Hand-over after the visit to the records-storage company

They store paper archives for other firms and build and maintain their own field equipment. Night shifts fetching boxes are hard to staff. They want a laser-guided mobile base carrying a cabinet, a six-axis collaborative arm, a box gripper and a small buffer rack. They need 50 a year.

**The work**
- Boxes are 310 high, 220 deep and 55 mm wide, and stand flat on the board, flush with the shelf front. Slots are 70 mm clear. Allow 2.5 kg for the heaviest box.
- Shelf boards lie 500 to 1,000 mm above the floor, on both sides of 1.2 m aisles. The robot must turn round in the aisle.
- It carries four boxes at a time, 80 N in all.
- It travels at 1.2 m/s, over cable strips 4 mm high.
- It runs 8 hours on a charge. Their chargers are 48 V and planned for an average draw of 360 W.
- The goods lift allows 300 kg with boxes aboard.

**People and paper**
- Staff share the aisles. It must stop for them, including someone lying on the floor ahead.
- A box must stay held if power fails.
- Rooms are dry and heated. No grease may reach the paper.

**What it must fit**
- Tool flange to ISO 9409-1-50-4-M6, for their other tools.
- Their service stands hold an arm by four M8 screws on a 132 mm circle, with two 8 mm pins on the same circle midway between screws. The arm must fit these.
- Their technicians exchange the battery on site, without lifting off the cabinet.

The maker is a machine builder with its own sheet-metal and machining shop. It has no moulds for plastics, and its tumbler for breaking edges takes pieces up to 300 mm long.

# The design

**What has to be carried, climbed and reached**

1. **Loads.** I allow the gripper 2.5 kg, so with a box the arm carries 5 kg. My mass budget is 215 kg, but the pieces add up nearer 240 kg. With boxes aboard, I size the drive for 250.

**Getting round in the aisle**

2. **Two driven wheels at mid-length.** Over its bumpers the base is 860 x 610 mm. Its diagonal is 1,054 mm, so it turns on the spot in 1.2 m. A steered front wheel would have to shunt.

3. **Rockers keep the drive wheels down.** On a rigid frame, a 4 mm strip under the front castors lifts the middle by 2 mm and unloads the drive wheels. So each drive wheel shares a 12.7 mm steel rocker with a front castor. It pivots 142 mm ahead of the axle and swings ±3°, or ±7 mm at the wheel.
   - With the centre of mass about 43 mm ahead of the axle (estimate) and the castors trailing 30 mm, the pivots carry 374/473 = 79% of the weight. The drive wheels take 129/271 of that, 38% in all.
   - Grip: 0.38 x 250 x 9.81 x 0.6 = 560 N.
   - Strip: the front castors carry 1,020 N. From a standstill, a 75 mm wheel at a 4 mm edge needs half of that, 510 N, plus about 50 N of rolling drag: 560 N, all the grip there is. At 1.2 m/s the robot has 180 J, and lifting the castors takes 1,020 x 0.004 = 4 J.
   - Motors: 2 x 24 N m / 0.1 m = 480 N rated, 1,200 N peak. At 860°/s they give 1.5 m/s.

**Reaching both ends of the shelving**

4. **Deck at 830 mm, links of 425 and 392 mm.** The shoulder lies at 919 mm. Parked 450 mm from the shelf, the first wrist axis is 442 mm out. It lies 11 mm below the shoulder for the lowest board and 489 mm above it for the highest. That takes 442 and 659 mm of the 817 mm available. At 300 mm from the shelf, the hose behind the gripper would meet the cabinet.

5. **Strain wave joints in two sizes.** A planetary gearhead with 5 arcminutes of backlash gives 1.3 mm at 0.9 m, too much beside 3 mm of slot clearance. Each joint has a frameless motor, a 100 to 1 reducer on a crossed roller bearing, and a hollow shaft.
   - Shoulder at the shelf: tool and box take 30 N m, the arm itself about 45 (estimate). The joint gives 87 N m rated, 150 peak.
   - First wrist: box 2.5 x 9.81 x 0.25 = 6 N m, plus about 4 for tool and wrists. That is at its 10 N m rating; the peak is 28.
   - Brakes: a pin stops a star wheel on a friction clutch. At the output it holds 240 and 40 N m, above both peaks.

6. **Cast housings, drawn tubes.** Each A356 housing joins a barrel to a side port, which would waste much of a solid block. The links are 6061-T6 tubes, bonded and cross-pinned. The upper one is 86 mm across with 2.5 mm walls at its bored ends; 150 N m gives 11 MPa there, away from the pin hole.

7. **Grease stays inside.** One lip seal runs on the rotor shaft and another between that shaft and the cable tube. Rubber bands close the turning gaps.

**Taking a box that nothing can get under**

8. **Pull, then carry.** A fork has no gap to enter. Clamping alone leaves no margin: 2 faces x 40 N x 0.3 = 24 N, against 24.5 N of weight. So the jaws run out 165 mm, grip the sides and draw the box up a 15° ramp onto a fixed tongue. With friction of 0.4 that takes up to 24.5 x tan 36.8° = 18 N; the grip passes 24 N and the lead screw gives 40 N. Open fingers measure 63.8 mm outside.

9. **One pinion closes both jaws.** At 7.2 mm radius, 0.6 N m gives 42 N per jaw. Spring-applied brakes on both gripper motors hold the box without power. Grease on racks and lead screw would lie open beside the paper, so they run on a dry film, the screw in an acetal nut. The jaws' rails need their grease; an acrylic shield 34 mm wide hides them from the box.

10. **Rack.** Places 80 mm apart leave 68 mm between the dividers' lips for the fingers. A 6 mm acetal comb centres each box within 0.75 mm.

**Carrying the arm, power and signals**

11. **Welded frame under thin covers.** Uprights are 80 x 40 x 5 mm and the covers 1.5 to 1.9 mm sheet. The arm stands on a 15.9 mm steel plate. With 75 N m each way on the 134 mm left beside its holes, stress is 13 MPa. The base's top plate is aluminium, about 20 kg lighter than steel.

12. **Battery low and at the rear.** 48 V x 70 Ah = 3,360 Wh; eight hours at 360 W take 2,880.

13. **Three scanners.** Two at diagonal corners look all round at 233 mm. The third looks ahead at 146 mm for someone lying down. The bumpers reach only 60 mm round the corners, and the long sides swing out in a turn, so a safety edge 715 mm long closes each side. Bumpers and edges plug into one another and form one ring. With two stop buttons it completes the safety chain.

14. **Wires inside, gripper hose outside.** Arm power and data run through the joints. The gripper's 7, 6 and 4 mm cables cannot share the wrist's 7 mm bore with them, so they take a 19 mm hose. It limits the base joint to about 120° each way, so the robot turns round to serve the other side.

**Making fifty a year**

- Chassis and covers: laser-cut and bent steel. Large blanks are brushed flat or have their edges broken on the router or mill, because the tumbler stops at 300 mm.
- Frame: sawn hollow section, welded.
- Housings and elbow: sand-cast over one core, then machined on the lathe, so bearing seats do not depend on the casting.
- Flanges and shafts: turned. Gripper blocks and racks: milled. Pinion: hobbed. Racks and pinion then get their dry film.
- Rail shield: routed from 2 mm acrylic.
- Joint caps: printed in nylon powder, which needs no mould.
- Bought: wheel drives, castors, reducers, motors, bearings, rails, battery, controllers, scanners, camera and fasteners.

**Putting it together and servicing it**

1. Weld and coat chassis, rockers, cabinet frame and pedestal.
2. Fit wheels, motors and castors to the rockers; slide these onto the cross shaft.
3. Fit battery, electrical units, low scanner, skirts and safety edges, then the top plate with its scanners.
4. Bolt on the frame; fit controller, shelf, panels and deck.
5. Build the joints on the bench and join them with the tubes.
6. Add the gripper, plug in the wires and close the caps. Set the arm on its foot, then fit rack and hose.
7. For a battery exchange, take the rear skirt off straight back, which unplugs its bumper. Unplug the side lamps, then slide the side skirts back from under the front bumper, which unplugs their edges, and lift them off. Undo the door's four screws and the pack's two, unplug the leads, and pull the pack out by its handle.

**Check against the brief**

Three needs are missed: boxes far from the middle of their slots, grease under the tongue, and finger tips that can press too hard on a person. The model that follows has no remedy for any of them yet, and all three hold up its release.

- Turning in 1.2 m: met, 1,054 mm.
- 300 kg with boxes: met on estimate, about 250 kg; to be weighed.
- Boards at 500 to 1,000 mm: met by geometry; hose movement to be tested.
- 70 mm slots: missed for a box far from the middle. There are 3.1 mm each side for a box within (60 - 55) / 2 = 2.5 mm of the slot's middle, as the open fingers stand 60 mm apart. Further out the gripper must follow the box and loses that clearance. A box that stands against its divider cannot be gripped. Question to the buyer: may low guide strips be laid on the shelf boards, like the rack's comb, to keep each box near the middle?
- 2.5 kg box: lifted within peak torque, but the first wrist has no margin on its rating. At full stretch the shoulder also exceeds its rating. The mean torque of both joints over a pick has to be worked out; where it passes the catalogue's limit for mean torque, that joint needs a larger reducer. Holding times and drawing the box up the ramp are to be tested.
- Four boxes, 80 N: the tray meets it, at about 11 MPa. The dividers' bent roots are to be tested.
- 1.2 m/s: met, 1.5.
- 4 mm strips: to be tested. At speed the robot's momentum should carry it over; from a standstill against a strip the wheels may slip. The controller then backs it off for a run. Backward, at 0.05 m/s, it has only 0.5 x 250 x 0.05² = 0.3 J of the 4 J that lifting the front castors takes, so it crosses strips forwards only.
- 8 hours, 48 V, 360 W: met on calculation for a new pack, with 14% left. Once worn below 2,880 / 3,360 = 86% of its capacity, the pack falls short; how soon that comes, and so when to replace it, has to be worked out. Draw to be measured.
- People: stopping to be tested. Nothing sees a lying person behind, so there the robot must stop within the give of its rubber, which is 12 mm thick. At 0.3 m/s braking alone takes 0.5 x 250 x 0.3² / 560 = 0.02 m. So reversing is held to 0.05 m/s, and turning to 5° a second, which is 0.046 m/s at the corners. With 0.1 s to respond (assumed), the stop from 0.05 m/s takes 5 + 0.6 = 5.6 mm. If the measured stop exceeds the rubber's give, both limits come down. This costs time in the aisle: half a turn takes 36 s. Harmless touch is missed at the finger tips: the reach drive's 40 N on one tip, flat over 0.5 x 13 mm between its rounded corners, is 6.2 N/mm², and ISO/TS 15066 allows 3 at most where someone is clamped. The tips must become blunter or push less, and the arm's speed near people has to be worked out before release.
- Box held without power: brakes provided; to be tested.
- No grease on paper: missed at the tongue. The arm's joints are sealed, the gripper's racks and screw run on a dry film, and the jaws' rails lie behind their shield. But the tongue's slot is open above a greased rail. It needs flexible lips that let the slider pass and cover the rail below. Their shape, their wear and their drag on the 40 N lead screw have to be worked out, all within the gripper's 2.5 kg. The life of the dry film is to be tested.
- Tool flange: met, with four M6 on a 50 mm circle, a 31.5 mm recess and a 6 mm pin hole. Service stand: met, with four 8.5 mm holes on a 132 mm circle, and midway between them a hole and a slot for two 8 mm pins. These must stand opposite each other, which the buyer is to confirm.
- Battery exchange: to be tested. The cabinet stays on. The units that serve safety edges and side lamps lie beneath it, out of reach, so their circuits part at the covers: the edges pull out of one another, and each lamp has a plug.
- Heat: at rated load in 45 °C air, the large drive board's hottest transistor comes near 140 °C of its 150 (estimate). To be tested.

design.py (build123d, millimetres) builds the pieces and their assembly, and ends with product, the parts list, where each made piece names the folder of its shop programs. Its other words: bodies: what moves as one, the first standing still; joins: how the copies of a body hold; joints: a tree, each at 0 in the pose drawn; stops: copies that meet at the end of a range; couples: gears, screws, belts and cables; rolls: how it runs on the floor; cables: drawn only; order: each copy with the way it comes from, and how far; show: about six seconds of the product at work; along: threaded on before the wire is fixed; carries: the load of its use; yearly: how many are made in a year; spec: the ratings, loads, sizes and flows of such a product; drives: what moves each axis; tools: tool points with their payload. Part 1 of 5:

FILE: design.py
"""Archive-handling mobile manipulator: laser-guided base, cabinet, six-axis cobot, box gripper and buffer rack."""
import math
from collections import defaultdict
from types import SimpleNamespace

from build123d import *


# ---- Stock gauges and fasteners
SKIN, SHEET, STRIP, PLATE, PAD, SLAB, BLOCK = 1.52, 1.9, 3.04, 4.76, 7.94, 12.7, 15.88
PITCH = {2: 0.4, 2.5: 0.45, 3: 0.5, 4: 0.7, 5: 0.8, 6: 1, 8: 1.25, 10: 1.5, 16: 1.5}
TAP_DRILL = {2: 1.6, 2.5: 2.05, 3: 2.5, 4: 3.3, 5: 4.2, 6: 5, 8: 6.8, 10: 8.5}
CLEAR = {2: 2.4, 2.5: 2.9, 3: 3.4, 4: 4.5, 5: 5.5, 6: 6.6, 8: 9, 10: 11}
CAP_HEAD = {2: (3.8, 2, 1.5), 2.5: (4.5, 2.5, 2), 3: (5.5, 3, 2.5), 4: (7, 4, 3), 5: (8.5, 5, 4), 6: (10, 6, 5), 8: (13, 8, 6), 10: (16, 10, 8)}
BUTTON_HEAD = {3: (5.7, 1.65, 2), 4: (7.6, 2.2, 2.5), 5: (9.5, 2.75, 3), 6: (10.5, 3.3, 4)}
SUNK_HEAD = {3: (6.72, 1.86, 2), 4: (8.96, 2.48, 2.5)}
SINK = 0.2  # a countersunk head lies this far below a round face
LEAD = 0.5  # lead-in chamfer
CORE_FILLET = 2.5
FIT = 0.02  # a pilot's clearance on the radius
PRESS = 0.005  # a bearing's interference on the radius
SLIDE = 0.01  # the play of its outer ring
BUSH_PRESS = 0.02  # that of a bush or a seal
STRETCH = 0.021  # of a rubber band on its seat
FLAT_PLAY = 0.06  # of each drive flat in its wave generator; retaining compound fills it
DRAW = 0.1  # a countersink lies this far off its thread, so that the screw draws a spigot home

# ---- Mobile base
BASE_W, BASE_L, BASE_TOP, BASE_Y, CORNER = 586, 836, 312, 406, 16
GROUND, SLOT_TOP = 30, 245  # the scanners look out between the skirts and the bands
MID_TOP = 216.5  # mid deck
MID_UNDER, TOP_UNDER, SKIRT_TOP = MID_TOP - PLATE, BASE_TOP - SLAB, MID_TOP + SKIN
TOP_EDGE, RETURN, SEAM, LIP = 10, 36, 0.5, 24
SIDE_SCREWS, END_SCREWS, RIM_IN = (-300, -100, 100, 300), (-180, 0, 180), 15
EYE, EYE_X, EYE_Z = (60, 30), 120, 277
VISOR, VISOR_T, VISOR_CORNER, VISOR_Z = (548, 46), 2, 10, 275  # the glossy strip on the front fascia
WINDOW, WINDOW_Z = (260, 38), 187
SCAN_SLIT, SCAN_Z = (340, 26), 146  # the low scanner looks out under the window, at a person who lies on the floor
BUMPER_Z, BUMPER_H, BUMPER_T, BUMPER_BACK = 42, 44, 12, 60
EDGE_PLUG = (6, 8)  # joins the side edges to both bumpers: diameter, length
LAMP_Z, LAMP_H, LAMP_FROM, SIDE_LAMP_Y = 132, 14, 180, 180
SIDE_LAMP, SIDE_LAMP_X = (18, 50, 6), BASE_W / 2 - LIP / 2 - 1
BUMPER_RAIL, BUMPER_RAIL_Z, BUMPER_SCREW_Z = (540, 30, 50, 3), 75, 91  # it backs skirt and bumper: length, depth, height, wall
BUMPER_RAIL_Y, STAY_W, STAY_Y, STAY_Z = BASE_L / 2 - SKIN - BUMPER_RAIL[1], 25, 170, 44  # stays back the side skirts
TUB_W, TUB_Z, TUB_BEND, BULKHEAD_Y = 270, 32, 6.5, 376
BAY = (240, 416, 146)  # opening in the mid deck: width, length, place
DOOR_Y, DOOR_Z, DOOR_SCREWS = BUMPER_RAIL_Y - STRIP, (45, 208), (366, (70, 180))  # the battery slides out at the rear
DOOR_PLAY = 0.4  # on each side of the tub, for both coats and the bends
POST_D, POST_X, POST_Y = 30, 195, 230
LINER_H, LINER_X, LINER_Y, LINER_CUT = 80, 238, 360, 44
WHEEL_D, WHEEL_W, WHEEL_X = 200, 45, 245
AXLE_Z = WHEEL_D / 2
PIVOT_Y, STOP_Y, STOP_Z, STOP_D, ROCK = -142, -215, 125, 20, 3  # from the axle: the drive wheels bear two fifths of the weight, and slip before the body pitches
STOP_HOLE = round(STOP_D + 2 * math.hypot(STOP_Y - PIVOT_Y, STOP_Z - AXLE_Z) * math.radians(ROCK), 1)
ROCKER_X, HUB_X, HUB_D, SHAFT_D, JOURNAL, BUSH_D, BUSH_L, BUSH_RIM = 200, 139, 36, 25, 20, 23, 16.5, 1.5
HUB_L = 80
SHAFT_END = HUB_X + HUB_L + BUSH_RIM + 0.3
GEAR_PILOT, GEAR_BOLTS, GEAR_FACE, WHEEL_PCD = 64, 66, 18, 44
CASTOR_X, CASTOR_Y, CASTOR_H, CASTOR_D, CASTOR_TRAIL, CASTOR_BOLTS = 206, 301, 100, 75, 30, (61.5, 51.5)
CASTOR_PAD, CASTOR_PAD_T = (84, 76), 9.53
SCANNER_AT, SCANNER_W, SCANNER_H, SCANNER_BOLTS, SCANNER_THREADS = (252, 377), 56, 79, 46, 36
LOW_SCANNER_AT = (-35, -384)  # it hangs under the mid deck, in a notch of the bulkhead
TOP_WINDOW = (300, 570, -25)  # cable way, and hatch to the units on the mid deck: width, length, place
LEAD_HOLE, LEAD_X, BUMPER_LEAD_X, DECK_LEADS = 12, 195, -160, [(1, -335), (-1, -335)]  # leads of bumpers and lamps
LINK_AT = (-190, 380)  # socket of the link cable on the top plate

# Bought electrical units: length, width, height, and where each stands
BATTERY, BATTERY_AT, BATTERY_HANDLE = (276, 244, 170), (0, 176, 90), (100, 34, 140)  # the handle's width, reach and height
DECK_UNITS = {"Wheel drive": ((140, 85, 40), [(172, 0, 90), (-172, 0, 90)]),
              "Navigation computer": ((180, 100, 45), [(-70, -280, 0)]),
              "Safety controller": ((110, 90, 45), [(110, -290, 0)]),
              "Contactor box": ((130, 80, 65), [(0, -125, 0)]),
              "Converter": ((90, 70, 40), [(165, 147, 90)])}
SHELF_UNITS = {"Vision computer": ((230, 170, 70), [(-80, -110, 0)]),
               "Gripper driver": ((110, 75, 35), [(160, -110, 0)]),
               "Gripper relay": ((70, 45, 40), [(190, 20, 0)]),
               "Terminal block": ((50, 60, 40), [(-2, 100, 0)]),
               "Network switch": ((120, 80, 30), [(-120, 100, 0)]),
               "Wireless client": ((110, 80, 30), [(110, 100, 0)])}
CONTROLLER, CONTROLLER_Y, CONTROLLER_FEET = (423, 475, 255), 348, 12
EAR = 8  # from a unit's case to its screws
DEPTH_CAMERA_X, CHARGER, CHARGER_Z, EAR_X = 64, (120, 40), 130, 52

# ---- Cabinet
CAB_W, CAB_L, DECK, CAB_RETURN = 550, 730, 830, 42
FRAME_TOP, FRAME_X, FRAME_IN = DECK - SHEET, CAB_W / 2 - SKIN, 2
PANEL_Z, PANEL_SCREWS, SCREW_SPREAD = BASE_TOP + 1, (354, 572, 790), 20
PANEL_PLAY = 0.4  # of the end panels on each side of the frame, for both coats and the bends
TUBE, UPRIGHT, UPRIGHT_WALL, RAIL_WALL = 40, 80, 5, 3
UPRIGHT_Z, RAIL_L = BASE_TOP + PAD, CAB_L - 2 * (FRAME_IN + UPRIGHT)
FOOT_BOLTS, SHELF_Z, SHELF_L, SHELF_SCREWS = (-200, -80, 80, 200), 630, 440, 180
ARM_PLATE_L, RACK_PLATE_L = 200, 130
FAN_AT, FAN_BOLTS, VENT_Z = [(-110, 720), (110, 720)], 71.5, 390  # on the rear panel
STOP_AT, SIDE_STOP_AT, SWITCH_AT, BUTTON_HOLE = (-200, 760), (103, 750), (0, 680), 22.3  # stop buttons at the rear left and front right corners
GLAND_AT = (-205, 645)
ANTENNA_AT, GLAND_HOLE = (172, 548), 16.3  # on the deck
HOSE_D, CLIP_AT, CLIP_BORE, CLIP_FOOT = 19, (-42, 192), 24, 25  # the hose slides through the clip
HOSE_AT, HOSE_TURN, OUTLET_THREAD, OUTLET_BEND, OUTLET_H, OUTLET_L = (20, 330), 68, 25, 25, 30, 50  # its elbow stands outside the shoulder's sweep
SLACK, HOSE_BEND = 95, 62  # a loop on the deck pays out twice its straight as the base turns

# ---- Buffer rack
RACK_Y, PEDESTAL_W, PEDESTAL_L, PEDESTAL_H, PEDESTAL_FOOT, PEDESTAL_BOLTS = 674, 270, 98, 187, 20, 72
TRAY_W, TRAY_L, TRAY_LIP = 332, 245, 30
DIVIDER_H, DIVIDER_L, DIVIDER_PITCH, DIVIDER_SCREWS, TRAY_NOTCH = 149, 236, 80, (-90, 0, 90), (17, 6)
DIVIDER_Y, DIVIDER_LIP = -2, 12  # the lips leave 68 for a box and the open fingers beside it
SLOTS = [(k - 1.5) * DIVIDER_PITCH for k in range(4)]
TRAY_Z, TRAY_SCREWS = DECK + PEDESTAL_H, (PEDESTAL_W - 2 * 13, 60)
FILE_BOX = (55, 220, 310)
GUIDE_T, GUIDE_PLAY, GUIDE_MOUTH = 6, 0.75, 30  # a comb under the dividers centres each box, below the lowest fingers

# ---- Arm
ARM_AT, SHOULDER_H, UPPER_ARM, FOREARM, WRIST_OFFSET, FLANGE_OFFSET = (0, 75), 89.2, 425, 392.3, 109.2, 82.3
TURN, LIFT, FORE_LIFT, TOOL_TURN = 1, 124.5, 31.7, 38
RATIO = 100
# A joint's axis is z, with the cap at +z and the output at -z; its side port lies along +x
LARGE = SimpleNamespace(
    name="Large", r=58, nose=59, reach=71, port=65, blend=6, rim=(59, 16), cap_top=68, cap_r=56, cap_edge=10, cap_wall=2.5,
    room=54, way=40, spigot=50, socket=12, band=3, ring=1, radial=(4, 12, 8), radial_z=-64.4,
    face=-54, seat=-43, gear_top=-21, gear_r=43, gear_screws=(5, 16, 8, 48), cup=31.75, spline=10, race=38, pilot=16, out_screws=(5, 12, 8, 26),
    web=-7, lip=16.5, seal=(20, 4), bearing=(15, 21, 7), stator=42.5, stack=(0, 13), coil=5.5, coil_rim=2.2, gap_r=31.5, rotor=25.5,
    sleeve=14, flange=5, recess=20, dome=28, dome_r=45, shaft_bore=10.5, drive=(14.5, 28), tube=(10, 9), tube_seal=(13, 4), bush=12,
    posts=(49, (45, 135, 225, 315)), standoffs=(20, 18), star=25, encoder=20.5, track=(1, 3), lead_r=35, lead_turn=270, lead_holes=(24, 2.15), lead_bush=(3.2, 4.5, 7),
    wire=2.4, bite=7.5, power=(22, 10.2, 5.2), power_r=29, power_pins=(50, 1.9), power_turns=(-22, 22), data_r=36, data_turns=(58, 76), preload=80,
    clip=SimpleNamespace(t=1.5, groove=28.6, slot=1.6, lug=5, back=3.5, hole=2, wide=4, gap=4.2), clutch=520)  # DIN 471, and the brake spring's newtons
SMALL = SimpleNamespace(
    name="Small", r=37.5, nose=38, reach=47.5, port=47.2, blend=7, rim=(38.5, 16), cap_top=57, cap_r=36.4, cap_edge=8, cap_wall=2,
    room=35, way=24, spigot=32, socket=9, band=2, ring=0.8, radial=(3, 10, 6), radial_z=-42.25,
    face=-34.5, seat=-27, gear_top=-12, gear_r=26, gear_screws=(3, 10, 6, 30.5), cup=17.8, spline=6, race=21.5, pilot=9, out_screws=(3, 8, 6, 15),
    web=-1, lip=9.75, seal=(11.5, 3), bearing=(8.5, 13, 5), stator=25, stack=(4, 12), coil=4, coil_rim=1.6, gap_r=17.5, rotor=13,
    sleeve=13, flange=3, recess=17, dome=23, dome_r=26, shaft_bore=5, drive=(8, 15), tube=(4.5, 3.5), tube_seal=(6.5, 3), bush=7,
    posts=(30.5, (70, 180, 290)), standoffs=(18, 12), star=15, encoder=13, track=(1.5, 3.5), lead_r=20.5, lead_turn=235, lead_holes=(29, 1.15), lead_bush=(2.2, 3.4, 5),
    wire=2, bite=6, power=(5.2, 10.2, 18.5), power_r=19.4, power_pins=(22, 1.8), power_turns=(-25, 25), data_r=22, data_turns=(54, 76), preload=25,
    clip=SimpleNamespace(t=1, groove=16.2, slot=1.1, lug=3.8, back=2.3, hole=1.7, wide=3.4, gap=3.3), clutch=160)
BOARD_T, ENCODER_T, ENCODER_HUB, STAR_GAP, STAR_ARMS, PIN_STROKE = 1.6, 3, (4, 5), 2.5, 4, 2.5
BRAKE_TURN, BRAKE_LEAD, READER_TURN, KEY_TURN, BRAKE_EARS = 125, (10, -12.5), 305, 100, 9.25
SOLENOID_SIZE, PIN_D, PLUNGER_D, PRELOAD_GAP = (18, 13, 10), 3, 5, 1.5
DATA_D, DATA_PLUG = 2, (4.3, 5.8, 7.3)  # the data pair, and its socket with the plug in it
XT30_POLES, XT30_CUP = 5, 3  # its socket lies flat on the large boards and stands on the small ones
DOWEL_D, DOWEL_L, DOWEL_IN, DOWEL_TURN = 4, 10, 6, 180  # one pin clocks each spigot and each tube flange
BAND_LIP, CAP_SEAL, CAP_GAP = 0.2, 1.5, 1  # how far a band's lip is pressed back; a cap's foam, and what it is squeezed to
for j in (LARGE, SMALL):
    j.floor = j.socket - j.reach  # of the output flange's socket
    j.journal, j.bearing_seat = j.bearing[0] + PRESS, j.bearing[1] + SLIDE  # k5 and H7: the front outer ring is bonded, the rear one floats
    j.preload_seat = j.recess + j.bearing[2] + PRELOAD_GAP
    j.spacer_top = j.dome + 1
    j.board = j.sleeve + j.flange + j.standoffs[0]
    j.cap_seat = j.board + BOARD_T + j.standoffs[1]
    j.inlet = j.room - 3.5  # where the wires from the port come up through the board's notch
    j.star_z = j.spacer_top + STAR_GAP
    j.clip_top = j.star_z + SHEET + j.clip.t
    j.shaft_top = j.clip_top + j.track[1]
    j.reader = j.board + BOARD_T + 2  # underside of the output encoder's ring
    j.tube_top = j.reader + ENCODER_T + ENCODER_HUB[1]
    j.slope = math.degrees(math.atan2(j.rim[0] - j.rim[1], 2 * j.r))
FOOT_D, FOOT_T, FOOT_PCD, FOOT_HOLE, FOOT_PIN, FOOT_TURN = 149, 9, 132, 8.5, 8, 0
FOOT_SLOT = (9, 8.06)  # one pin locates the foot; the other stands in a radial slot and only clocks it
UPPER_D, FORE_D, UPPER_WALL, FORE_WALL, BOND = 86, 75, 3, 3, 25
BORED, GLUE, LINK_PIN_L = 0.5, 0.05, 6  # the tubes' ends are bored true, and a cross pin sets each spigot square while it cures
TUBE_FLANGE_T, TUBE_PILOT, TUBE_SCREWS = 7, 42, (4, 10, 12, 50.5)
UPPER_OFFSET = LARGE.port + LARGE.reach
WRIST = SMALL.port + SMALL.reach
ELBOW_RISE = UPPER_OFFSET + WRIST - WRIST_OFFSET - LARGE.reach
ELBOW_RUN, ELBOW_WALL, FORE_END_WALL, PLUG_D, PLUG_TURN = 76, 5, 7.5, 16, 27
END_RING = SMALL.reach - SMALL.nose  # the forearm's end ring, as far as it shows
FORE_TUBE = FOREARM - SMALL.port - END_RING - ELBOW_RUN
UPPER_TUBE = UPPER_ARM - 2 * (LARGE.port + TUBE_FLANGE_T)
ISO_D, ISO_PCD, ISO_RECESS, ISO_PIN, ISO_STEP = 63, 50, 31.5, 6, 6.5  # ISO 9409-1-50-4-M6
TOOL_SOCKET_Z, TOOL_SOCKET_THREAD = -59, (8, 1)  # M8 x 1, as on connectors to IEC 61076-2-104
TOOL_FLOOR, TOOL_SUPPLY = 15, (25.4, 25.4, 10.2)  # the module that makes the socket's 24 V
STRAP_W, STRAP_T, UPPER_STRAP, FORE_STRAPS = 20, 1.5, (153, -75), [(88, 25), (275, 35)]  # along the link, and round it

HOSE_LOW, HOSE_UPPER = [(-88, 197, 859), (-116, 199, 895), (-127, 197, 948)], [(-162, 130, 1090), (-191, 20, 1117), (-196, -6, 1170)]
HOSE_FORE, HOSE_WRIST = [(-85, 36, 1368)], [(47, 62, 1392), (69, 70, 1345), (61, 22, 1300)]
LINK_LOOP = [(-235, 795, 620), (-263, 797, 585), (-273, 795, 530), (-260, 792, 435), (-215, 788, 380)]

# ---- Gripper: x along the fingers, z up, the origin on the tool flange
# The jaws ride on a carrier that runs out past the foot: they take a box where it stands, draw it onto the tongue, and push it off again
TOOL_W, TOOL_T, TOOL_BACK, TOOL_NOSE, HANGER_T, HANGER_END = 70, 8, -54, 190, 12, -320
HANGER_FACE, HANGER_X = TOOL_BACK + HANGER_T, TOOL_BACK + HANGER_T / 2
SLOT_W, SLOT_ENDS, HANGER_SCREWS = 22, (-23, -298), (-18, 18)
POCKET_W, POCKET_DEEP, POCKET_ENDS = 16, 10, (-34, -286)  # the hanger's legs are channels, open toward the jaws
GUSSET, GUSSET_SCREWS = (70, 33), [(HANGER_X, -27), (-32, -TOOL_T / 2), (8, -TOOL_T / 2)]
FINGER_PITCH, FINGER_H, FINGER_BAR, FINGER_OPEN, FINGER_TIP = 110, 17, 3, 16, 215
FINGER_LAND, FINGER_BEVEL = 0.5, 15  # the fingers are flat, and their tips ground to a wedge
JAW_Z, JAW_GAP, JAW_STROKE = -165.5, 60, 11.5  # the middle finger's height; open, the fingers span 63.8
REACH, CARRIER_W, CARRIER_BACK, CARRIER_TOP, CARRIER_FOOT = 165, 68, HANGER_FACE + 2, -47, -320.2
CARRIER_FACE, CARRIER_BEND, CARRIER_SLOT_W, CARRIER_SLOTS = CARRIER_BACK + PLATE, 7.2, 44, [(-64, -155), (-186, -267), (-282, -298.5)]
JAW_RAILS, JAW_RAIL_L, JAW_RAIL_HOLES = [JAW_Z + s * FINGER_PITCH for s in (1, -1)], 72, (-30, 0, 30)
JAW_CARRIAGE, CARRIAGE_HOLES = (22.5, 17, 8), (8, 12)
CARRIAGE_THREAD = {2: 2.5, 3: 3}  # how deep the carriages of the miniature rails 7 and 9 are tapped
JAW_SEAT, JAW_CENTRE = CARRIER_FACE + JAW_CARRIAGE[2], JAW_CARRIAGE[0] / 2 + JAW_STROKE + 0.5
# Each jaw is a milled angle bar on two carriages, driven and stopped at its middle
BAR_T, BAR_FACE, BAR_RIB, BAR_PAD, BAR_WAIST, BAR_FRONT, BAR_SEAT = 4, JAW_GAP / 2 + SHEET, 23, 16.5, -14, 8, 46
FINGER_SCREWS, JAW_STOP, JAW_PIN = (-16, 3), 27.5, (3, 16)  # the bar's pin runs in a slot of the carrier
MODULE, TEETH, BACKLASH = 0.8, 18, 0.08
PINION_X, PINION_R, JAW_MOTOR_Z, JAW_MOTOR_L, JAW_MOTOR_PILOT, JAW_MOTOR_PCD = CARRIER_FACE + 27, MODULE * TEETH / 2, JAW_Z - 4, 90, 16, 22
GEAR_OUT, RACK = 5.2, (7, 40, 12)  # from the motor's face to pinion and racks
BRACKET_W, BRACKET_H, BRACKET_FLOOR, BRACKET_WALL, BRACKET_SCREWS = 22, 14, 3, 4, 11
RACK_WAY = PINION_R - MODULE + RACK[0] + 0.05  # the bracket's walls stand behind both racks and keep them in mesh
SHIELD_W = 34  # of the jaw rails' shield, which fits between the closed fingers
CHANNEL_Z, CHANNEL_TOP, CHANNEL_EAR, CHANNEL_END, CHANNEL_SCREWS = -366, -329, -287, 200, (-293, -314)
CHANNEL_FLOOR, CHANNEL_SLOTS = CHANNEL_Z + STRIP, ((60, 148), 78)
FLOOR_SLOT_Y, FLOOR_SLOT_W, HEEL_SLOT_X, HEEL_SLOT = 17, 18, -36, (24, 50)  # they keep the gripper under 2.5 kg
STEPPER_W, STEPPER_L, STEPPER_BRAKE = 35, 28, 18
STEPPER_X, STEPPER_Z, STEPPER_HOLES, SCREW_LEAD, MOUNT_SCREWS = -20, -342.5, 26, 6, (-6, (-336, -349))
MOUNT_PLAY = 0.2  # on each side of the stepper's mount, for its bends and the channel's
TONGUE_BACK, TONGUE_KNEE, TONGUE_TOP, TONGUE_LOAD = 4, 190, CHANNEL_TOP + STRIP, 156  # a box's middle stands over the last
RAMP_W, RAMP_L, RAMP_SLOPE, LUG_W, LUG_SCREWS = 66, 16, 15, 14, [(x, CHANNEL_TOP - 13.25) for x in (16, 104)]
SLIDER_L, SLIDER_W, TONGUE_CARRIAGE, TONGUE_RAIL, TONGUE_RAIL_HOLES = 24, 22, 39.9, (86, 205), (-90, -50, -10, 10, 50, 90)
SLIDER_X, STOP_COLLAR = STEPPER_X + STRIP + TONGUE_CARRIAGE / 2, (6, 3)
REACH_STOP = (SLIDER_X + REACH + (TONGUE_CARRIAGE + STOP_COLLAR[0]) / 2, 8.2)
HOSE_FORK, BUNDLE_D, TIE, TIE_Z = (-200, -85, -102), 9, (3.6, 1), (-62, -276)
BUNDLE_AT = (TOOL_BACK - 3.3, -TOOL_W / 2 - 3.3)  # the hose's inner bundle is tied to this corner of the hanger
INLINE, INLINE_AT, INLINE_WAY = (9, 26), (-66, -44, -103), (3, -2, 2)  # the plug that joins the ring light's lead to the tool socket's
TOOL_LEADS = [(6, [(-110, -74, -103), (-55, -73, -84), (-15, -70, -50), (15, -50, -12), (45, -25, 30), (70, -2, 38), (87, 0, 38)]),  # camera
              (4, [(-50, -68, -98), (30, -62, -88), (110, -50, -48), (165, -44, 10), (180, -33, 38)])]  # ring light
SOCKET_LEAD = [(-15, -56, -65), (40, -48, -20), (66, -30, 18), (62, -5, 23), (47.5, 0, 23.3)]
BUNDLE = [(-135, -64, -60), (-86, -44, -32)], [(-50, -56, -135), (-50, -54, -200)], [(-60, -43, -313), (-60, -35, -335), (-60, -15, -343)]  # before, between and after its ties
JAW_LOOP = [(-190, -45, -100), (-165, -3, -127), (-135, 34, -166), (-100, 27, -206), (-68, 3, -214), (-47, 0, -192), (-47, 0, -110)]  # it pays out through the hanger's slot as the jaws reach
CAMERA_X, CAMERA_Z, CAMERA, RING_X, RING_D = 122, 38, (42, 29), 180, 66

UP, DOWN = (Align.CENTER, Align.CENTER, Align.MIN), (Align.CENTER, Align.CENTER, Align.MAX)
SIDES = (1, -1)


# ---- Features that many pieces share
def polar(r, angle, z=0):
    return (r * math.cos(math.radians(angle)), r * math.sin(math.radians(angle)), z)


def spaced(count, start=None):
    """Angles of a bolt circle, which begins half a step off the x axis."""
    return [(180 / count if start is None else start) + k * 360 / count for k in range(count)]


def grid(dx, dy, x=0, y=0):
    return [(x + a * dx / 2, y + b * dy / 2) for a in SIDES for b in SIDES]


def facing(point, way):
    """A place whose z axis points that way."""
    return Plane(tuple(point), z_dir=tuple(way)).location


def around(r, angles, z, way=1):
    return [facing(polar(r, a, z), (0, 0, way)) for a in angles]


def radial(r, angles, z):
    return [facing(polar(r, a, z), polar(1, a)) for a in angles]


def eased(points):
    """A lathe profile of (r, z) points; a third number chamfers that corner."""
    out = []
    for before, p, after in zip(points[-1:] + points[:-1], points, points[1:] + points[:1]):
        if len(p) == 2:
            out.append(tuple(p))
            continue
        for q in (before, after):
            f = p[2] / math.dist(p[:2], q[:2])
            out.append((p[0] + (q[0] - p[0]) * f, p[1] + (q[1] - p[1]) * f))
    return out


def outline(points, plane=Plane.XY):
    """A sketch of straight sides; a third number rounds that corner."""
    with BuildSketch(plane) as sketch:
        with BuildLine():
            Polyline(*[p[:2] for p in points], close=True)
        make_face()
        for p in points:
            if len(p) == 3:
                fillet(sketch.vertices().sort_by_distance((p[0], p[1], 0))[0], p[2])
    return sketch.sketch


def section(points):
    return outline(eased(points), Plane.XZ)


def folded(line, t, r, plane):
    """The section of sheet t thick along its middle line, with bends of inner radius r."""
    line, left, right = [Vector(*p) for p in line], [], []
    ways = [(b - a).normalized() for a, b in zip(line, line[1:])]
    for p, a, b in zip(line, ways[:1] + ways, ways + ways[-1:]):
        mitre, bend = Vector(-(a + b).Y, (a + b).X) * (t / 2 / (1 + a.dot(b))), a.cross(b).Z
        for side, sign in ((left, 1), (right, -1)):
            q = p + mitre * sign
            side.append((q.X, q.Y) if abs(bend) < 1e-6 else (q.X, q.Y, r if bend * sign > 0 else r + t))
    return outline(right + left[::-1], plane)


def slab(x, y, z, mode=Mode.ADD):
    """A box between two values on each axis."""
    with Locations((sum(x) / 2, sum(y) / 2, sum(z) / 2)):
        Box(abs(x[1] - x[0]), abs(y[1] - y[0]), abs(z[1] - z[0]), mode=mode)


def rod(r, z0, z1, mode=Mode.ADD):
    with Locations((0, 0, (z0 + z1) / 2)):
        Cylinder(r, abs(z1 - z0), mode=mode)


def drilled(ats, d, depth, above=0):
    """Holes that run from each place down its z axis."""
    with Locations(*ats):
        rod(d / 2, above, -depth, Mode.SUBTRACT)


def tapped(ats, m, depth):
    """Blind threads; the drill goes two pitches deeper."""
    drilled(ats, m, depth)
    drilled(ats, TAP_DRILL[m], depth + 2 * PITCH[m])


def sunk(ats, m, depth, deeper=0):
    """Countersunk holes for ISO 10642 heads whose tops lie at those places."""
    top = SUNK_HEAD[m][0] / 2 + SINK + deeper
    with Locations(*[at * Pos(0, 0, SINK) for at in ats]):
        Cone(CLEAR[m] / 2, top, top - CLEAR[m] / 2, align=DOWN, mode=Mode.SUBTRACT)
    drilled(ats, CLEAR[m], depth)


def on_top(points, z):
    return [Pos(x, y, z) for x, y in points]


def window(plane, at, size, r, depth):
    with BuildSketch(plane) as sketch:
        with Locations(*at):
            RectangleRounded(*size, r)
    extrude(sketch.sketch, amount=depth, both=True, mode=Mode.SUBTRACT)


def turned(profile):
    with BuildPart() as piece:
        revolve(section(profile), Axis.Z)
    return piece.part


def ring(r0, r1, z0, z1):
    return [(r0, z0), (r1, z0), (r1, z1), (r0, z1)]


def sleeve(r0, r1, z0, z1, lead=0.3):
    return [(*p, lead) for p in ring(r0, r1, z0, z1)]


# ---- Arm: castings
def radial_screws(j):
    return radial(j.r - j.band - SINK, spaced(j.radial[2]), j.radial_z)


def radial_sinks(j):
    sunk([Pos(0, 0, DRAW) * at for at in radial_screws(j)], j.radial[0], j.r - j.spigot, DRAW / 2)


def spigot_pin(j, z=0):
    """On the end of a spigot whose shoulder lies on that z."""
    return Pos(*polar((j.way + j.spigot) / 2, DOWEL_TURN, z + j.socket - LEAD))


def flange_pin(z):
    return Pos(*polar(TUBE_SCREWS[3], 0, z))


def link_pin(r, turn, z):
    """Across the middle of a bonded spigot whose shoulder lies on that z."""
    return radial(r, [turn], z + BOND / 2)[0]


def spigot_threads(j):
    """Radial threads in a spigot whose shoulder lies on z = 0."""
    return radial(j.spigot, spaced(j.radial[2]), j.reach + j.radial_z)


def spigot(j, z=0):
    """From the shoulder up to the mouth of the cable way."""
    return [(j.spigot - FIT, z), (j.spigot - FIT, z + j.socket - LEAD, LEAD), (j.way, z + j.socket - LEAD)]


def port(j):
    return Plane((j.port, 0, 0), (0, 0, 1), (1, 0, 0)).location


def rim(j):
    return Pos(0, 0, sum(j.rim) / 2) * Rot(0, -j.slope, 0)


def gear_screws(j, z):
    return around(j.gear_screws[3], spaced(j.gear_screws[2]), z, -1)


def out_screws(j, z):
    return around(j.out_screws[3], spaced(j.out_screws[2]), z, -1)


def tube_screws(z):
    return around(TUBE_SCREWS[3], spaced(TUBE_SCREWS[2]), z)


def tee(j):
    """The barrel and its side port, blended, and longer than they end up."""
    with BuildPart() as body:
        Cylinder(j.r, 4 * j.r, rotation=(0, 0, 180))
        Cylinder(j.r - 0.5, 2 * j.r, rotation=(0, 90, 0), align=UP)
        fillet(body.edges().filter_by(lambda e: e.geom_type not in (GeomType.LINE, GeomType.CIRCLE)), j.blend)
    return body.part


def side_way(j):
    """The cored way from the port to the room under the cap."""
    with BuildPart() as way:
        Cylinder(j.way, 2 * j.r, rotation=(0, 90, 0), align=UP)
        Cylinder(j.room, 2 * j.r, rotation=(0, 0, 180), mode=Mode.SUBTRACT)
        mouth = split(bisect_by=Plane.XY.offset(j.sleeve), mode=Mode.PRIVATE)
        fillet(way.edges().filter_by(GeomType.BSPLINE), CORE_FILLET)
        add(mouth)
    return way.part


def housing_bore(j):
    """Reducer seat, seal and bearing seats, stator seat and rear room, from the output end up."""
    under = j.web - j.bearing[2]
    return [(j.room, -j.nose), (j.room, j.seat), (j.gear_r, j.seat, LEAD), (j.gear_r, j.gear_top + 1), (j.lip, j.gear_top + 1),
            (j.lip, under - j.seal[1] - 0.5), (j.seal[0], under - j.seal[1] - 0.5), (j.seal[0], under), (j.bearing_seat, under),
            (j.bearing_seat, j.web, LEAD), (j.stator - 1, j.web), (j.stator - 1, j.stack[0]), (j.stator + 0.03, j.stack[0]),
            (j.stator + 0.03, j.sleeve, LEAD), (j.room, j.sleeve), (j.room, j.cap_top)]


def housing(j, flanged=False):
    with BuildPart() as case:
        add(tee(j))
        split(bisect_by=Plane.XY.offset(-j.nose))
        split(bisect_by=Plane(rim(j)), keep=Keep.BOTTOM)
        split(bisect_by=Plane.YZ.offset(j.port), keep=Keep.BOTTOM)
        if not flanged:
            add(port(j) * turned([(0, 0), *spigot(j)[:2], (0, j.socket - LEAD)]))
        add(side_way(j), mode=Mode.SUBTRACT)
        revolve(section([(0, -j.nose), *housing_bore(j), (0, j.cap_top)]), Axis.Z, mode=Mode.SUBTRACT)
        tapped(gear_screws(j, j.seat), j.gear_screws[0], 2.4 * j.gear_screws[0] + 0.3)
        tapped(around(*j.posts, j.sleeve), 3, 8)
        if flanged:
            drilled([port(j)], 2 * TUBE_PILOT, 5)
            tapped([port(j) * at for at in tube_screws(0)], TUBE_SCREWS[0], 7.5)
            drilled([port(j) * flange_pin(0)], DOWEL_D - FIT, DOWEL_IN)
        else:
            drilled([port(j) * spigot_pin(j)], DOWEL_D - FIT, DOWEL_IN)
            drilled([port(j) * at for at in spigot_threads(j)], j.radial[0], j.spigot - j.way + 1)
    return case.part


def make_base_housing():
    return housing(LARGE)


def make_arm_housing():
    return housing(LARGE, flanged=True)


def make_wrist_housing():
    return housing(SMALL)


def elbow_section(turn):
    """The ends of the diameter of the elbow's section that has swung so far from the joint's face toward the forearm."""
    c, s, r = max(math.cos(math.radians(turn)), 0), math.sin(math.radians(turn)), LARGE.r - 0.5
    return Vector(r + (ELBOW_RUN - r) * (1 - c) ** 1.3, 0, (ELBOW_RISE - FORE_D / 2) * s), Vector(ELBOW_RUN - (ELBOW_RUN + r) * c, 0, (ELBOW_RISE + FORE_D / 2) * s)


def elbow_body(walls=(0,) * 11):
    """Round sections swept along their middles; each is smaller by its wall."""
    ends = [elbow_section(90 * k / (len(walls) - 1)) for k in range(len(walls))]
    rims = [Edge.make_circle((a - b).length / 2 - wall, Plane((a + b) / 2, a - b, (a - b).cross(Vector(0, 1, 0)))) for (a, b), wall in zip(ends, walls)]
    return Solid.sweep_multi([Wire([rim]) for rim in rims], Wire([Edge.make_spline([(a + b) / 2 for a, b in ends])]))


def elbow_room():
    thick = LARGE.r - 0.5 - LARGE.way
    with BuildPart() as room:
        add(elbow_body((thick, 12, 7.5, *[ELBOW_WALL] * 6, 6, FORE_END_WALL)))
        rod(LARGE.way, -2 * BOND, 0)
        with Locations(FORE_SEAT):
            rod(FORE_D / 2 - FORE_END_WALL, 0, 2.5 * BOND)
    return room.part


def plug_place():
    here, after = elbow_section(PLUG_TURN)[1], elbow_section(PLUG_TURN + 0.1)[1]
    return facing(here, (after - here).cross(Vector(0, 1, 0)))


FORE_SEAT = Plane((ELBOW_RUN, 0, ELBOW_RISE), (0, 0, 1), (1, 0, 0)).location
FLIP = Rot(180, 0, 0)
UPPER_SPIGOT, FORE_SPIGOT = UPPER_D / 2 - UPPER_WALL + BORED - GLUE, FORE_D / 2 - FORE_WALL + BORED - GLUE


def make_elbow():
    with BuildPart() as elbow:
        add(elbow_body())
        add(FLIP * turned([(0, 0), *spigot(LARGE)[:2], (0, LARGE.socket - LEAD)]))
        add(FORE_SEAT * turned([(0, 0), (FORE_SPIGOT, 0), (FORE_SPIGOT, BOND, LEAD), (0, BOND)]))
        add(elbow_room(), mode=Mode.SUBTRACT)
        drilled([FLIP * at for at in spigot_threads(LARGE)], LARGE.radial[0], LARGE.spigot - LARGE.way + 1)
        drilled([FLIP * spigot_pin(LARGE)], DOWEL_D - FIT, DOWEL_IN)
        drilled([FORE_SEAT * link_pin(FORE_SPIGOT, 180, 0)], DOWEL_D + FIT, LINK_PIN_L)
        drilled([plug_place()], PLUG_D, 11, above=1)  # the wires are drawn through here
    return elbow.part


# ---- Arm: turned pieces
def foot_profile():
    neck = SHOULDER_H - LARGE.reach
    return [(52, 0, LEAD), (FOOT_D / 2, 0, LEAD), (FOOT_D / 2, FOOT_T, 1), (LARGE.r, FOOT_T), (LARGE.r, neck, LEAD),
            *spigot(LARGE, neck), (LARGE.way, 12), (52, 12)]


FOOT_BOLT_TURNS, FOOT_PIN_TURNS = spaced(4, FOOT_TURN), (FOOT_TURN - 45, FOOT_TURN + 135)


def foot_slot():
    with BuildSketch() as slot:
        with PolarLocations(FOOT_PCD / 2, 1, FOOT_PIN_TURNS[1]):
            SlotOverall(*FOOT_SLOT)
    return slot.sketch


def make_foot():
    with BuildPart() as foot:
        revolve(section(foot_profile()), Axis.Z)
        drilled(around(FOOT_PCD / 2, FOOT_BOLT_TURNS, FOOT_T), FOOT_HOLE, FOOT_T)
        drilled(around(FOOT_PCD / 2, FOOT_PIN_TURNS[:1], FOOT_T), FOOT_PIN + FIT, FOOT_T)
        extrude(foot_slot(), amount=FOOT_T, mode=Mode.SUBTRACT)
        drilled([Pos(0, 0, SHOULDER_H - LARGE.reach) * at for at in spigot_threads(LARGE)], LARGE.radial[0], LARGE.spigot - LARGE.way + 1)
        drilled([spigot_pin(LARGE, SHOULDER_H - LARGE.reach)], DOWEL_D - FIT, DOWEL_IN)
    return foot.part


def collar(j):
    """The socket's mouth, the bright ring and the seat of the rubber band."""
    return [(j.spigot, -j.reach, LEAD), (j.r, -j.reach, 0.3), (j.r, j.ring - j.reach), (j.r - j.band, j.ring - j.reach)]


def output_flange_profile(j):
    return [*collar(j), (j.r - j.band, -j.nose - 0.5), (j.room - 0.5, -j.nose - 0.5), (j.room - 0.5, j.face, 0.3), (j.pilot - FIT, j.face),
            (j.pilot - FIT, j.face + 4, LEAD), (j.tube[0], j.face + 4, 0.3), (j.tube[0], j.floor, LEAD), (j.spigot, j.floor)]


def output_flange(j):
    with BuildPart() as flange:
        revolve(section(output_flange_profile(j)), Axis.Z)
        drilled(out_screws(j, j.floor), CLEAR[j.out_screws[0]], j.face - j.floor)
        drilled([spigot_pin(j, LEAD - j.reach) * FLIP], DOWEL_D + FIT, j.face - j.floor)
        radial_sinks(j)
    return flange.part


def cable_tube_profile(j):
    return sleeve(j.tube[1], j.tube[0] - 0.02, j.floor + 0.5, j.tube_top)


def cable_tube(j):
    return turned(cable_tube_profile(j))


def rotor_shaft_profile(j):
    low, inner, seat = j.gear_top - j.spline + 0.5, j.journal, j.stack[0] - 2
    step = j.bearing[0] + 0.2 * (j.bearing[1] - j.bearing[0]) + 0.4  # bears on the inner rings only
    return [(j.shaft_bore, deep := low + j.tube_seal[1] + LEAD), (j.tube_seal[0], deep), (j.tube_seal[0], low, 0.3),
            (j.drive[0] - 0.01, low, 0.3), (j.drive[0] - 0.01, j.gear_top - 0.5), (inner, j.gear_top - 0.5, 0.3), (inner, j.web),
            (step, j.web), (step, seat - 1.5), (j.rotor + 1.5, seat - 1.5), (j.rotor + 1.5, seat), (j.rotor - 0.02, seat),
            (j.rotor - 0.02, j.stack[1] + 2, LEAD), (step, j.stack[1] + 2), (step, j.recess), (inner, j.recess), (inner, j.shaft_top, 0.3),
            (j.shaft_bore, j.shaft_top, 0.3)]


def rotor_shaft(j):
    with BuildPart() as shaft:
        revolve(section(rotor_shaft_profile(j)), Axis.Z)
        for s in SIDES:  # two flats drive the wave generator
            slab((-j.r, j.r), (s * (j.drive[1] / 2 - FLAT_PLAY), s * j.r), (j.seat, j.gear_top - 0.5), Mode.SUBTRACT)
        revolve(section(ring(j.clip.groove / 2, j.rotor, j.clip_top - j.clip.slot, j.clip_top)), Axis.Z, mode=Mode.SUBTRACT)  # DIN 471
    return shaft.part


def rear_flange_profile(j):
    outer, boss = j.bearing[1], j.preload_seat + 1
    return [(j.stator - 0.8, j.sleeve), (j.room - FIT, j.sleeve, LEAD), (j.room - FIT, j.sleeve + j.flange, 0.3), (j.dome_r, j.sleeve + j.flange), (j.dome_r, j.dome, LEAD),
            (outer + 2, j.dome), (outer + 2, boss, 0.3), (outer - 1.3, boss), (outer - 1.3, j.preload_seat), (j.bearing_seat, j.preload_seat), (j.bearing_seat, j.recess, 0.3),
            (j.stator - 0.8, j.recess)]


def brake_place(j):
    return Rot(0, 0, BRAKE_TURN) * Pos(j.star + 1, 0, j.dome)


def brake_screws(j, z=0):
    return [brake_place(j) * Pos(4.5, s * BRAKE_EARS, z) for s in SIDES]


def phase_turns(j):
    return [j.lead_turn + n * j.lead_holes[0] for n in (-1, 0, 1)]


def rear_flange(j):
    with BuildPart() as flange:
        revolve(section(rear_flange_profile(j)), Axis.Z)
        drilled(around(*j.posts, j.sleeve + j.flange), CLEAR[3], j.flange)
        drilled(brake_screws(j), 2.5, j.dome - j.recess)
        drilled(around(j.lead_r, phase_turns(j), j.dome), j.lead_bush[1], j.dome - j.recess)  # motor leads
    return flange.part


def star_wheel(j):
    with BuildPart() as wheel:
        with BuildSketch():
            Circle(j.star - PIN_STROKE)
            with PolarLocations(j.star - PIN_STROKE - 1, STAR_ARMS, BRAKE_TURN + 180 / STAR_ARMS):
                RectangleRounded(2 * PIN_STROKE + 1.8, 4, 0.4)
            Circle(j.bearing[0] + 0.15, mode=Mode.SUBTRACT)
        extrude(amount=SHEET)
    return wheel.part


def board_radius(j):
    return j.room - 0.7


def drive_board(j):
    with BuildPart() as board:
        Cylinder(board_radius(j), BOARD_T, align=UP)
        Hole(j.bush + GLUE)
        drilled([Pos(board_radius(j), 0, BOARD_T)], 2 * j.bite, BOARD_T)
        drilled(around(*j.posts, BOARD_T), 3.2, BOARD_T)
        drilled(around(j.lead_r, phase_turns(j), BOARD_T), j.lead_holes[1], BOARD_T)
        drilled([Rot(0, 0, turn) * Pos(j.power_pins[0], s * XT30_POLES / 2, BOARD_T) for turn in j.power_turns for s in SIDES], j.power_pins[1], BOARD_T)
    return board.part


def cap(j):
    def shell(wall):
        return outline([(0, j.rim[1] - 5), (j.r - wall, j.rim[1] - 5), (j.cap_r - wall, j.cap_top - wall, j.cap_edge - wall), (0, j.cap_top - wall)], Plane.XZ)

    seats = around(*j.posts, j.cap_seat)
    with BuildPart() as bead:
        rod(j.r + 0.8, 0, j.cap_top)
        split(bisect_by=Plane(rim(j)).offset(CAP_GAP + 2), keep=Keep.BOTTOM)
    with BuildPart() as bosses:
        with Locations(*seats):
            rod(4.7, 0, j.cap_top - j.cap_seat)
        revolve(shell(j.cap_wall / 2), Axis.Z, mode=Mode.INTERSECT)
    with BuildPart() as cover:
        revolve(shell(0), Axis.Z)
        add(bead.part)
        revolve(shell(j.cap_wall), Axis.Z, mode=Mode.SUBTRACT)
        split(bisect_by=Plane(rim(j)).offset(CAP_GAP))
        add(bosses.part)
        with Locations(*seats):
            rod(3.2, 2, 20, Mode.SUBTRACT)
            rod(CLEAR[3] / 2, 0, 2, Mode.SUBTRACT)
    return cover.part


def make_large_output_flange():
    return output_flange(LARGE)


def make_small_output_flange():
    return output_flange(SMALL)


def make_large_rear_flange():
    return rear_flange(LARGE)


def make_small_rear_flange():
    return rear_flange(SMALL)


def make_large_rotor_shaft():
    return rotor_shaft(LARGE)


def make_small_rotor_shaft():
    return rotor_shaft(SMALL)


def make_large_cable_tube():
    return cable_tube(LARGE)


def make_small_cable_tube():
    return cable_tube(SMALL)


def make_large_star_wheel():
    return star_wheel(LARGE)


def make_small_star_wheel():
    return star_wheel(SMALL)


def make_large_drive_board():
    return drive_board(LARGE)


def make_small_drive_board():
    return drive_board(SMALL)


def make_large_cap():
    return cap(LARGE)


def make_small_cap():
    return cap(SMALL)


def tube_flange_profile():
    return [(36, -4), (TUBE_PILOT - FIT, -4, LEAD), (TUBE_PILOT - FIT, 0), (LARGE.r - 0.5, 0, 0.3), (LARGE.r - 0.5, TUBE_FLANGE_T, 1),
            (UPPER_SPIGOT, TUBE_FLANGE_T), (UPPER_SPIGOT, TUBE_FLANGE_T + BOND, LEAD), (36, TUBE_FLANGE_T + BOND)]


def make_tube_flange():
    with BuildPart() as flange:
        revolve(section(tube_flange_profile()), Axis.Z)
        drilled(tube_screws(TUBE_FLANGE_T), CLEAR[TUBE_SCREWS[0]], TUBE_FLANGE_T)
        drilled(tube_screws(TUBE_FLANGE_T), 7.5, 3)
        drilled([flange_pin(TUBE_FLANGE_T)], DOWEL_D + FIT, TUBE_FLANGE_T)
        drilled([link_pin(UPPER_SPIGOT, 0, TUBE_FLANGE_T)], DOWEL_D + FIT, LINK_PIN_L)
    return flange.part


def link_tube_profile(d, wall, length):
    raw, bore, deep = d / 2 - wall, d / 2 - wall + BORED, BOND + 1
    return [(bore, 0, 0.3), (d / 2, 0, 0.2), (d / 2, length, 0.2), (bore, length, 0.3), (bore, length - deep), (raw, length - deep), (raw, deep), (bore, deep)]


def link_tube_pins(d, length, turn):
    return [link_pin(d / 2, turn, z) for z in (0, length - BOND)]


def link_tube(d, wall, length, turn):
    with BuildPart() as tube:
        revolve(section(link_tube_profile(d, wall, length)), Axis.Z)
        drilled(link_tube_pins(d, length, turn), DOWEL_D + FIT, wall)
    return tube.part


def make_upper_arm_tube():
    return link_tube(UPPER_D, UPPER_WALL, UPPER_TUBE, 0)


def make_forearm_tube():
    return link_tube(FORE_D, FORE_WALL, FORE_TUBE, 180)


def end_ring_profile():
    j, end = SMALL, END_RING - SMALL.reach
    return [*collar(j), (j.r - j.band, end), (FORE_SPIGOT, end), (FORE_SPIGOT, end + BOND, LEAD), (j.spigot, end + BOND), (j.spigot, j.face),
            (j.way, j.face, LEAD), (j.way, j.floor, LEAD), (j.spigot, j.floor)]


def make_forearm_end_ring():
    j = SMALL
    with BuildPart() as end:
        revolve(section(end_ring_profile()), Axis.Z)
        drilled([spigot_pin(j, LEAD - j.reach) * FLIP], DOWEL_D + FIT, j.face - j.floor)
        drilled([link_pin(FORE_SPIGOT, 180, END_RING - j.reach)], DOWEL_D + FIT, LINK_PIN_L)
        radial_sinks(j)
    return end.part


def tool_flange_profile():
    j, top = SMALL, FLANGE_OFFSET - SMALL.reach
    return [(ISO_RECESS / 2, 0, LEAD), (ISO_D / 2, 0, LEAD), (ISO_D / 2, ISO_STEP), (j.r, ISO_STEP, 2.5), (j.r, top, 0.3), *spigot(j, top),
            (j.way, TOOL_FLOOR), (7, TOOL_FLOOR), (7, 6), (ISO_RECESS / 2, 6)]


TOOL_SOCKET = facing((SMALL.r, 0, FLANGE_OFFSET + TOOL_SOCKET_Z), (1, 0, 0))


def make_tool_flange():
    with BuildPart() as flange:
        revolve(section(tool_flange_profile()), Axis.Z)
        tapped(around(ISO_PCD / 2, spaced(4), 0, -1), 6, 9.5)
        drilled(around(ISO_PCD / 2, [0], 0, -1), ISO_PIN + FIT, 7)
        drilled([Pos(0, 0, FLANGE_OFFSET - SMALL.reach) * at for at in spigot_threads(SMALL)], SMALL.radial[0], SMALL.spigot - SMALL.way + 1)
        drilled([spigot_pin(SMALL, FLANGE_OFFSET - SMALL.reach)], DOWEL_D - FIT, DOWEL_IN)
        drilled([TOOL_SOCKET], TOOL_SOCKET_THREAD[0], SMALL.r - SMALL.way + 1)
    return flange.part


# ---- Arm: bought pieces of a joint
def bearing_outer_ring(j):
    top, race = j.gear_top - j.spline, j.race + 0.2
    with BuildPart() as outer:
        revolve(section([(race, j.face + 0.5), (j.room - 0.5, j.face + 0.5), (j.room - 0.5, j.seat), (j.gear_r - 0.01, j.seat), (j.gear_r - 0.01, top),
                         (j.cup + 2, top), (j.cup + 2, j.seat + 2.3), (race, j.seat + 2.3)]), Axis.Z)
        m = j.gear_screws[0]
        drilled(gear_screws(j, j.face + 0.5), CLEAR[m], j.seat - j.face - 0.5)
        drilled(gear_screws(j, j.face + 0.5), CAP_HEAD[m][0] + 0.5, m + 0.3)
    return outer.part


def bearing_inner_ring(j):
    with BuildPart() as inner:
        revolve(section(sleeve(j.pilot, j.race, j.face, j.seat + 2)), Axis.Z)
        drilled(out_screws(j, j.face), j.out_screws[0], 2 * j.out_screws[0])
    return inner.part

def circular_spline(j):
    return turned(sleeve(j.cup + 0.1, j.gear_r - 0.3, j.gear_top - j.spline, j.gear_top))


def flexspline(j):
    low = j.seat + 2
    return turned([(j.pilot, low), (j.race - 8, low), (j.race - 8, low + 1), (j.cup, low + 1), (j.cup, j.gear_top), (j.cup - 0.6, j.gear_top),
                   (j.cup - 0.6, low + 1.6), (j.race - 8, low + 1.6), (j.race - 8, low + 3), (j.pilot, low + 3)])


def wave_generator(j):
    with BuildPart() as cam:
        with BuildSketch(Plane.XY.offset(j.gear_top - 0.5)):
            Ellipse(j.cup - 0.7, j.cup - 1.1)
        extrude(amount=1 - j.spline)
        with BuildSketch(Plane.XY.offset(j.gear_top)):
            Circle(j.drive[0])
            Rectangle(j.r, j.drive[1], mode=Mode.INTERSECT)
        extrude(amount=-j.spline, mode=Mode.SUBTRACT)
    return cam.part


def stator(j):
    with BuildPart() as stack:
        revolve(section(ring(j.gap_r, j.stator, *j.stack)), Axis.Z)
        with Locations((0, 0, sum(j.stack) / 2)):
            with PolarLocations(j.gap_r, 18):
                Box(2.4, 1.2, j.stack[1] - j.stack[0], mode=Mode.SUBTRACT)
    return stack.part


def windings(j):
    with BuildPart() as coils:
        for z, s in zip(j.stack, (-1, 1)):
            inner, outer = j.gap_r + 1.3, j.stator - j.coil_rim
            revolve(section([(inner, z), (outer, z), (outer, z + s * j.coil, 1.2), (inner, z + s * j.coil, 1.2)]), Axis.Z)
    return coils.part


def rotor(j):
    with BuildPart() as magnets:
        revolve(section(ring(j.rotor, j.gap_r - 0.6, j.stack[0] - 2, j.stack[1] + 2)), Axis.Z)
        with Locations((0, 0, sum(j.stack) / 2)):
            with PolarLocations(j.gap_r - 0.6, 20):
                Box(4, 0.5, j.stack[1] - j.stack[0] + 4, mode=Mode.SUBTRACT)
    return magnets.part


def ball_ring(j, outer):
    r0, r1, wide = j.bearing
    gap = 0.05 if outer else 0
    land, race, low, high = r0 + 0.32 * (r1 - r0) + 2 * gap, r0 + 0.2 * (r1 - r0) + 2 * gap, 0.38 * wide + gap, 0.62 * wide - gap
    seat = r1 if outer else r0
    return turned([(seat, 0, 0.3), (land, 0), (land, low), (race, low), (race, high), (land, high), (land, wide), (seat, wide, 0.3)])


def lip_seal(shaft, seat, wide):
    """Its lip lies on the shaft and points down, to the grease."""
    r = seat + BUSH_PRESS
    return turned([(shaft, 0), (r - 1.4, 0), (r - 1.4, wide - 1), (r - 0.8, wide - 1), (r - 0.8, 0), (r, 0), (r, wide), (shaft + 0.6, wide), (shaft, 1)])


def shaft_seal(j):
    return lip_seal(j.journal, *j.seal)


def tube_seal(j):
    """It sits in the rotor shaft's drive end and runs on the cable tube, so that no grease climbs between them."""
    return lip_seal(j.tube[0] - FIT, *j.tube_seal)


def tail_bush(j):
    """It sits in the board and centres it on the cable tube, which turns no faster than the joint."""
    bore, top = j.tube[0] + FIT, j.board + BOARD_T
    return turned([(bore, j.board, 0.3), (j.bush, j.board), (j.bush, top), (j.bush + 1.5, top), (j.bush + 1.5, top + 1), (bore, top + 1)])


def lead_bush(j):
    (bore, hole, collar), long = j.lead_bush, j.dome - j.recess
    return turned([(bore / 2, -long), (hole / 2 - 0.05, -long), (hole / 2 - 0.05, 0), (collar / 2, 0), (collar / 2, 1), (bore / 2, 1)])


def brake_spacer(j):
    return turned(ring(j.bearing[0] + 0.05, j.bearing[0] + 1.5, j.recess + j.bearing[2], j.spacer_top))


def wavy(radii, high, t):
    """Four waves, drawn 0.1 into what they press on each side."""
    wave = (high + 0.2 - t) / 2
    rims = [Edge.make_spline([polar(r, a, wave - 0.1 + wave * math.cos(math.radians(4 * a))) for a in spaced(48, 0)], periodic=True) for r in radii]
    with BuildPart() as washer:
        extrude(Face.make_surface_from_curves(*rims), amount=t, dir=(0, 0, 1))
    return washer.part


def wave_spring(j):
    """It presses the star wheel against the circlip."""
    return wavy((j.bearing[0] + 0.2, j.bearing[0] + 2.6), STAR_GAP, 0.45)


def preload_washer(j):
    """It presses the rear bearing's outer ring toward the front bearing."""
    return wavy((j.bearing[1] - 2.4, j.bearing[1] - 0.2), PRELOAD_GAP, 0.3)


def circlip(j):
    clip, inner = j.clip, j.clip.groove / 2
    across = (clip.gap + clip.wide) / 2
    with BuildPart() as spring:
        with BuildSketch():
            with Locations((0, 0.2 * clip.back)):
                Circle(inner + 0.8 * clip.back)
            with Locations(*[(s * across, -0.6 * inner) for s in SIDES]):
                Rectangle(clip.wide, inner + clip.lug, align=(Align.CENTER, Align.MAX))
            Circle(inner + clip.lug, mode=Mode.INTERSECT)
            Circle(inner, mode=Mode.SUBTRACT)
            Rectangle(clip.gap, inner + 2 * clip.lug, align=(Align.CENTER, Align.MAX), mode=Mode.SUBTRACT)
            with Locations(*[(s * across, -math.sqrt((inner + clip.lug - clip.hole) ** 2 - across ** 2)) for s in SIDES]):
                Circle(clip.hole / 2, mode=Mode.SUBTRACT)  # for the pliers
        extrude(amount=clip.t)
    return spring.part


def motor_encoder_ring(j):
    """Its hub stands on the circlip and holds the magnetic track clear above the brake pin."""
    bore, hub, (low, top) = j.journal + FIT, j.bearing[0] + 2, j.track
    return turned([(bore, 0, 0.3), (hub, 0), (hub, low), (j.encoder, low, 0.2), (j.encoder, top, 0.2), (bore, top, 0.3)])


def hub_screw(j):
    """The set screw's tip bears on the cable tube."""
    return facing((j.tube[0] - FIT + ENCODER_HUB[0], 0, ENCODER_T + ENCODER_HUB[1] / 2), (1, 0, 0))


def output_encoder_ring(j):
    bore, hub, top = j.tube[0], j.tube[0] + ENCODER_HUB[0], ENCODER_T + ENCODER_HUB[1]
    with BuildPart() as disc:
        revolve(section([(bore, 0, 0.3), (j.encoder, 0, 0.3), (j.encoder, ENCODER_T, 0.3), (hub, ENCODER_T), (hub, top, 0.3), (bore, top)]), Axis.Z)
        drilled([hub_screw(j)], 3, ENCODER_HUB[0] + 1, above=1)
    return disc.part


def sealing_band(j):
    """Its bore is drawn as it is before it is stretched onto the seat; its lip runs greased on the housing's nose."""
    free, top, lip = (j.r - j.band) * (1 - STRETCH), -j.nose - 0.5, j.r - 0.8
    return turned([(free, j.ring - j.reach), (j.r, j.ring - j.reach, 0.3), (j.r, top, 0.3), (lip, top), (lip + 0.4, BAND_LIP - j.nose), (lip, BAND_LIP - j.nose),
                   (lip - 0.7, top), (free, top)])


def cap_seal(j):
    with BuildPart() as foam:
        revolve(section(ring(j.room + 0.3, j.r - 0.2, 0, j.cap_top)), Axis.Z)
        split(bisect_by=Plane(rim(j)))
        split(bisect_by=Plane(rim(j)).offset(CAP_SEAL), keep=Keep.BOTTOM)
    return foam.part


PIN_AXIS = facing((0, 0, SOLENOID_SIZE[2] / 2), (1, 0, 0))


def make_brake_solenoid():
    long, wide, high = SOLENOID_SIZE
    with BuildPart() as frame:
        slab((0, long), (-wide / 2, wide / 2), (0, high))
        slab((1.5, 7.5), (-BRAKE_EARS - 2.6, BRAKE_EARS + 2.6), (0, 2))
        drilled([Pos(4.5, s * BRAKE_EARS, 2) for s in SIDES], CLEAR[2.5], 2)
        with Locations(PIN_AXIS):
            rod(PIN_D / 2 + 0.03, 0, 4, Mode.SUBTRACT)
            rod(PLUNGER_D / 2 + 0.05, 4, long - 3, Mode.SUBTRACT)
    return frame.part


def make_brake_pin():
    with BuildPart() as pin:
        with Locations(PIN_AXIS):
            rod(PIN_D / 2, -0.7, 4 + PIN_STROKE)
            rod(PLUNGER_D / 2, 4 + PIN_STROKE, SOLENOID_SIZE[0] - 3)
    return pin.part


def make_flat_plug():
    """A keyed socket that lies flat on the board, with its plug; the wires come from -x."""
    long, wide, high = LARGE.power
    with BuildPart() as pair:
        slab((0, 0.35 * long), (0.4 - wide / 2, wide / 2 - 0.4), (0.2, high))
        slab((0.35 * long, long), (-wide / 2, wide / 2), (0, high))
    return pair.part


def make_upright_plug():
    """The same pair standing; the wires leave its solder cups sideways."""
    long, wide, high = SMALL.power
    with BuildPart() as pair:
        slab((0, long), (-wide / 2, wide / 2), (0, high - 3.5))
        fillet(pair.edges().filter_by(Axis.Z), 1.5)
        with Locations(*[(long / 2, s * XT30_POLES / 2) for s in SIDES]):
            rod(XT30_CUP / 2, 0, high)
    return pair.part


def make_data_plug():
    long, wide, high = DATA_PLUG
    with BuildPart() as pair:
        Box(long, wide, 4.2, align=UP)
        Box(long - 0.8, wide - 2, high, align=UP)
    return pair.part


def make_tool_supply():
    with BuildPart() as case:
        Box(*TOOL_SUPPLY, align=UP)
        fillet(case.edges().filter_by(Axis.Z), 1)
    return case.part


def make_read_head():
    with BuildPart() as head:
        slab((0, 5), (-4, 4), (0, 4.5))
    return head.part


def standoff(length):
    with BuildPart() as post:
        with BuildSketch():
            RegularPolygon(2.75, 6, major_radius=False)
        extrude(amount=length)
        rod(1.5, -8 if length > 17 else -6, 0)
        rod(1.5, length - 7, length, Mode.SUBTRACT)
    return post.part


def make_wire_plug():
    with BuildPart() as plug:
        rod(PLUG_D / 2 + 0.2, -6, 0)  # squeezed in its hole
        revolve(section([(0, 0), (PLUG_D / 2 + 1, 0), (PLUG_D / 2, 1), (0, 1.4)]), Axis.Z)
    return plug.part


def make_tool_socket():
    with BuildPart() as socket:
        rod(4, -10, 10)
        with BuildSketch():
            RegularPolygon(5, 6, major_radius=False)
        extrude(amount=3)
        rod(2.8, 4, 10, Mode.SUBTRACT)
    return socket.part
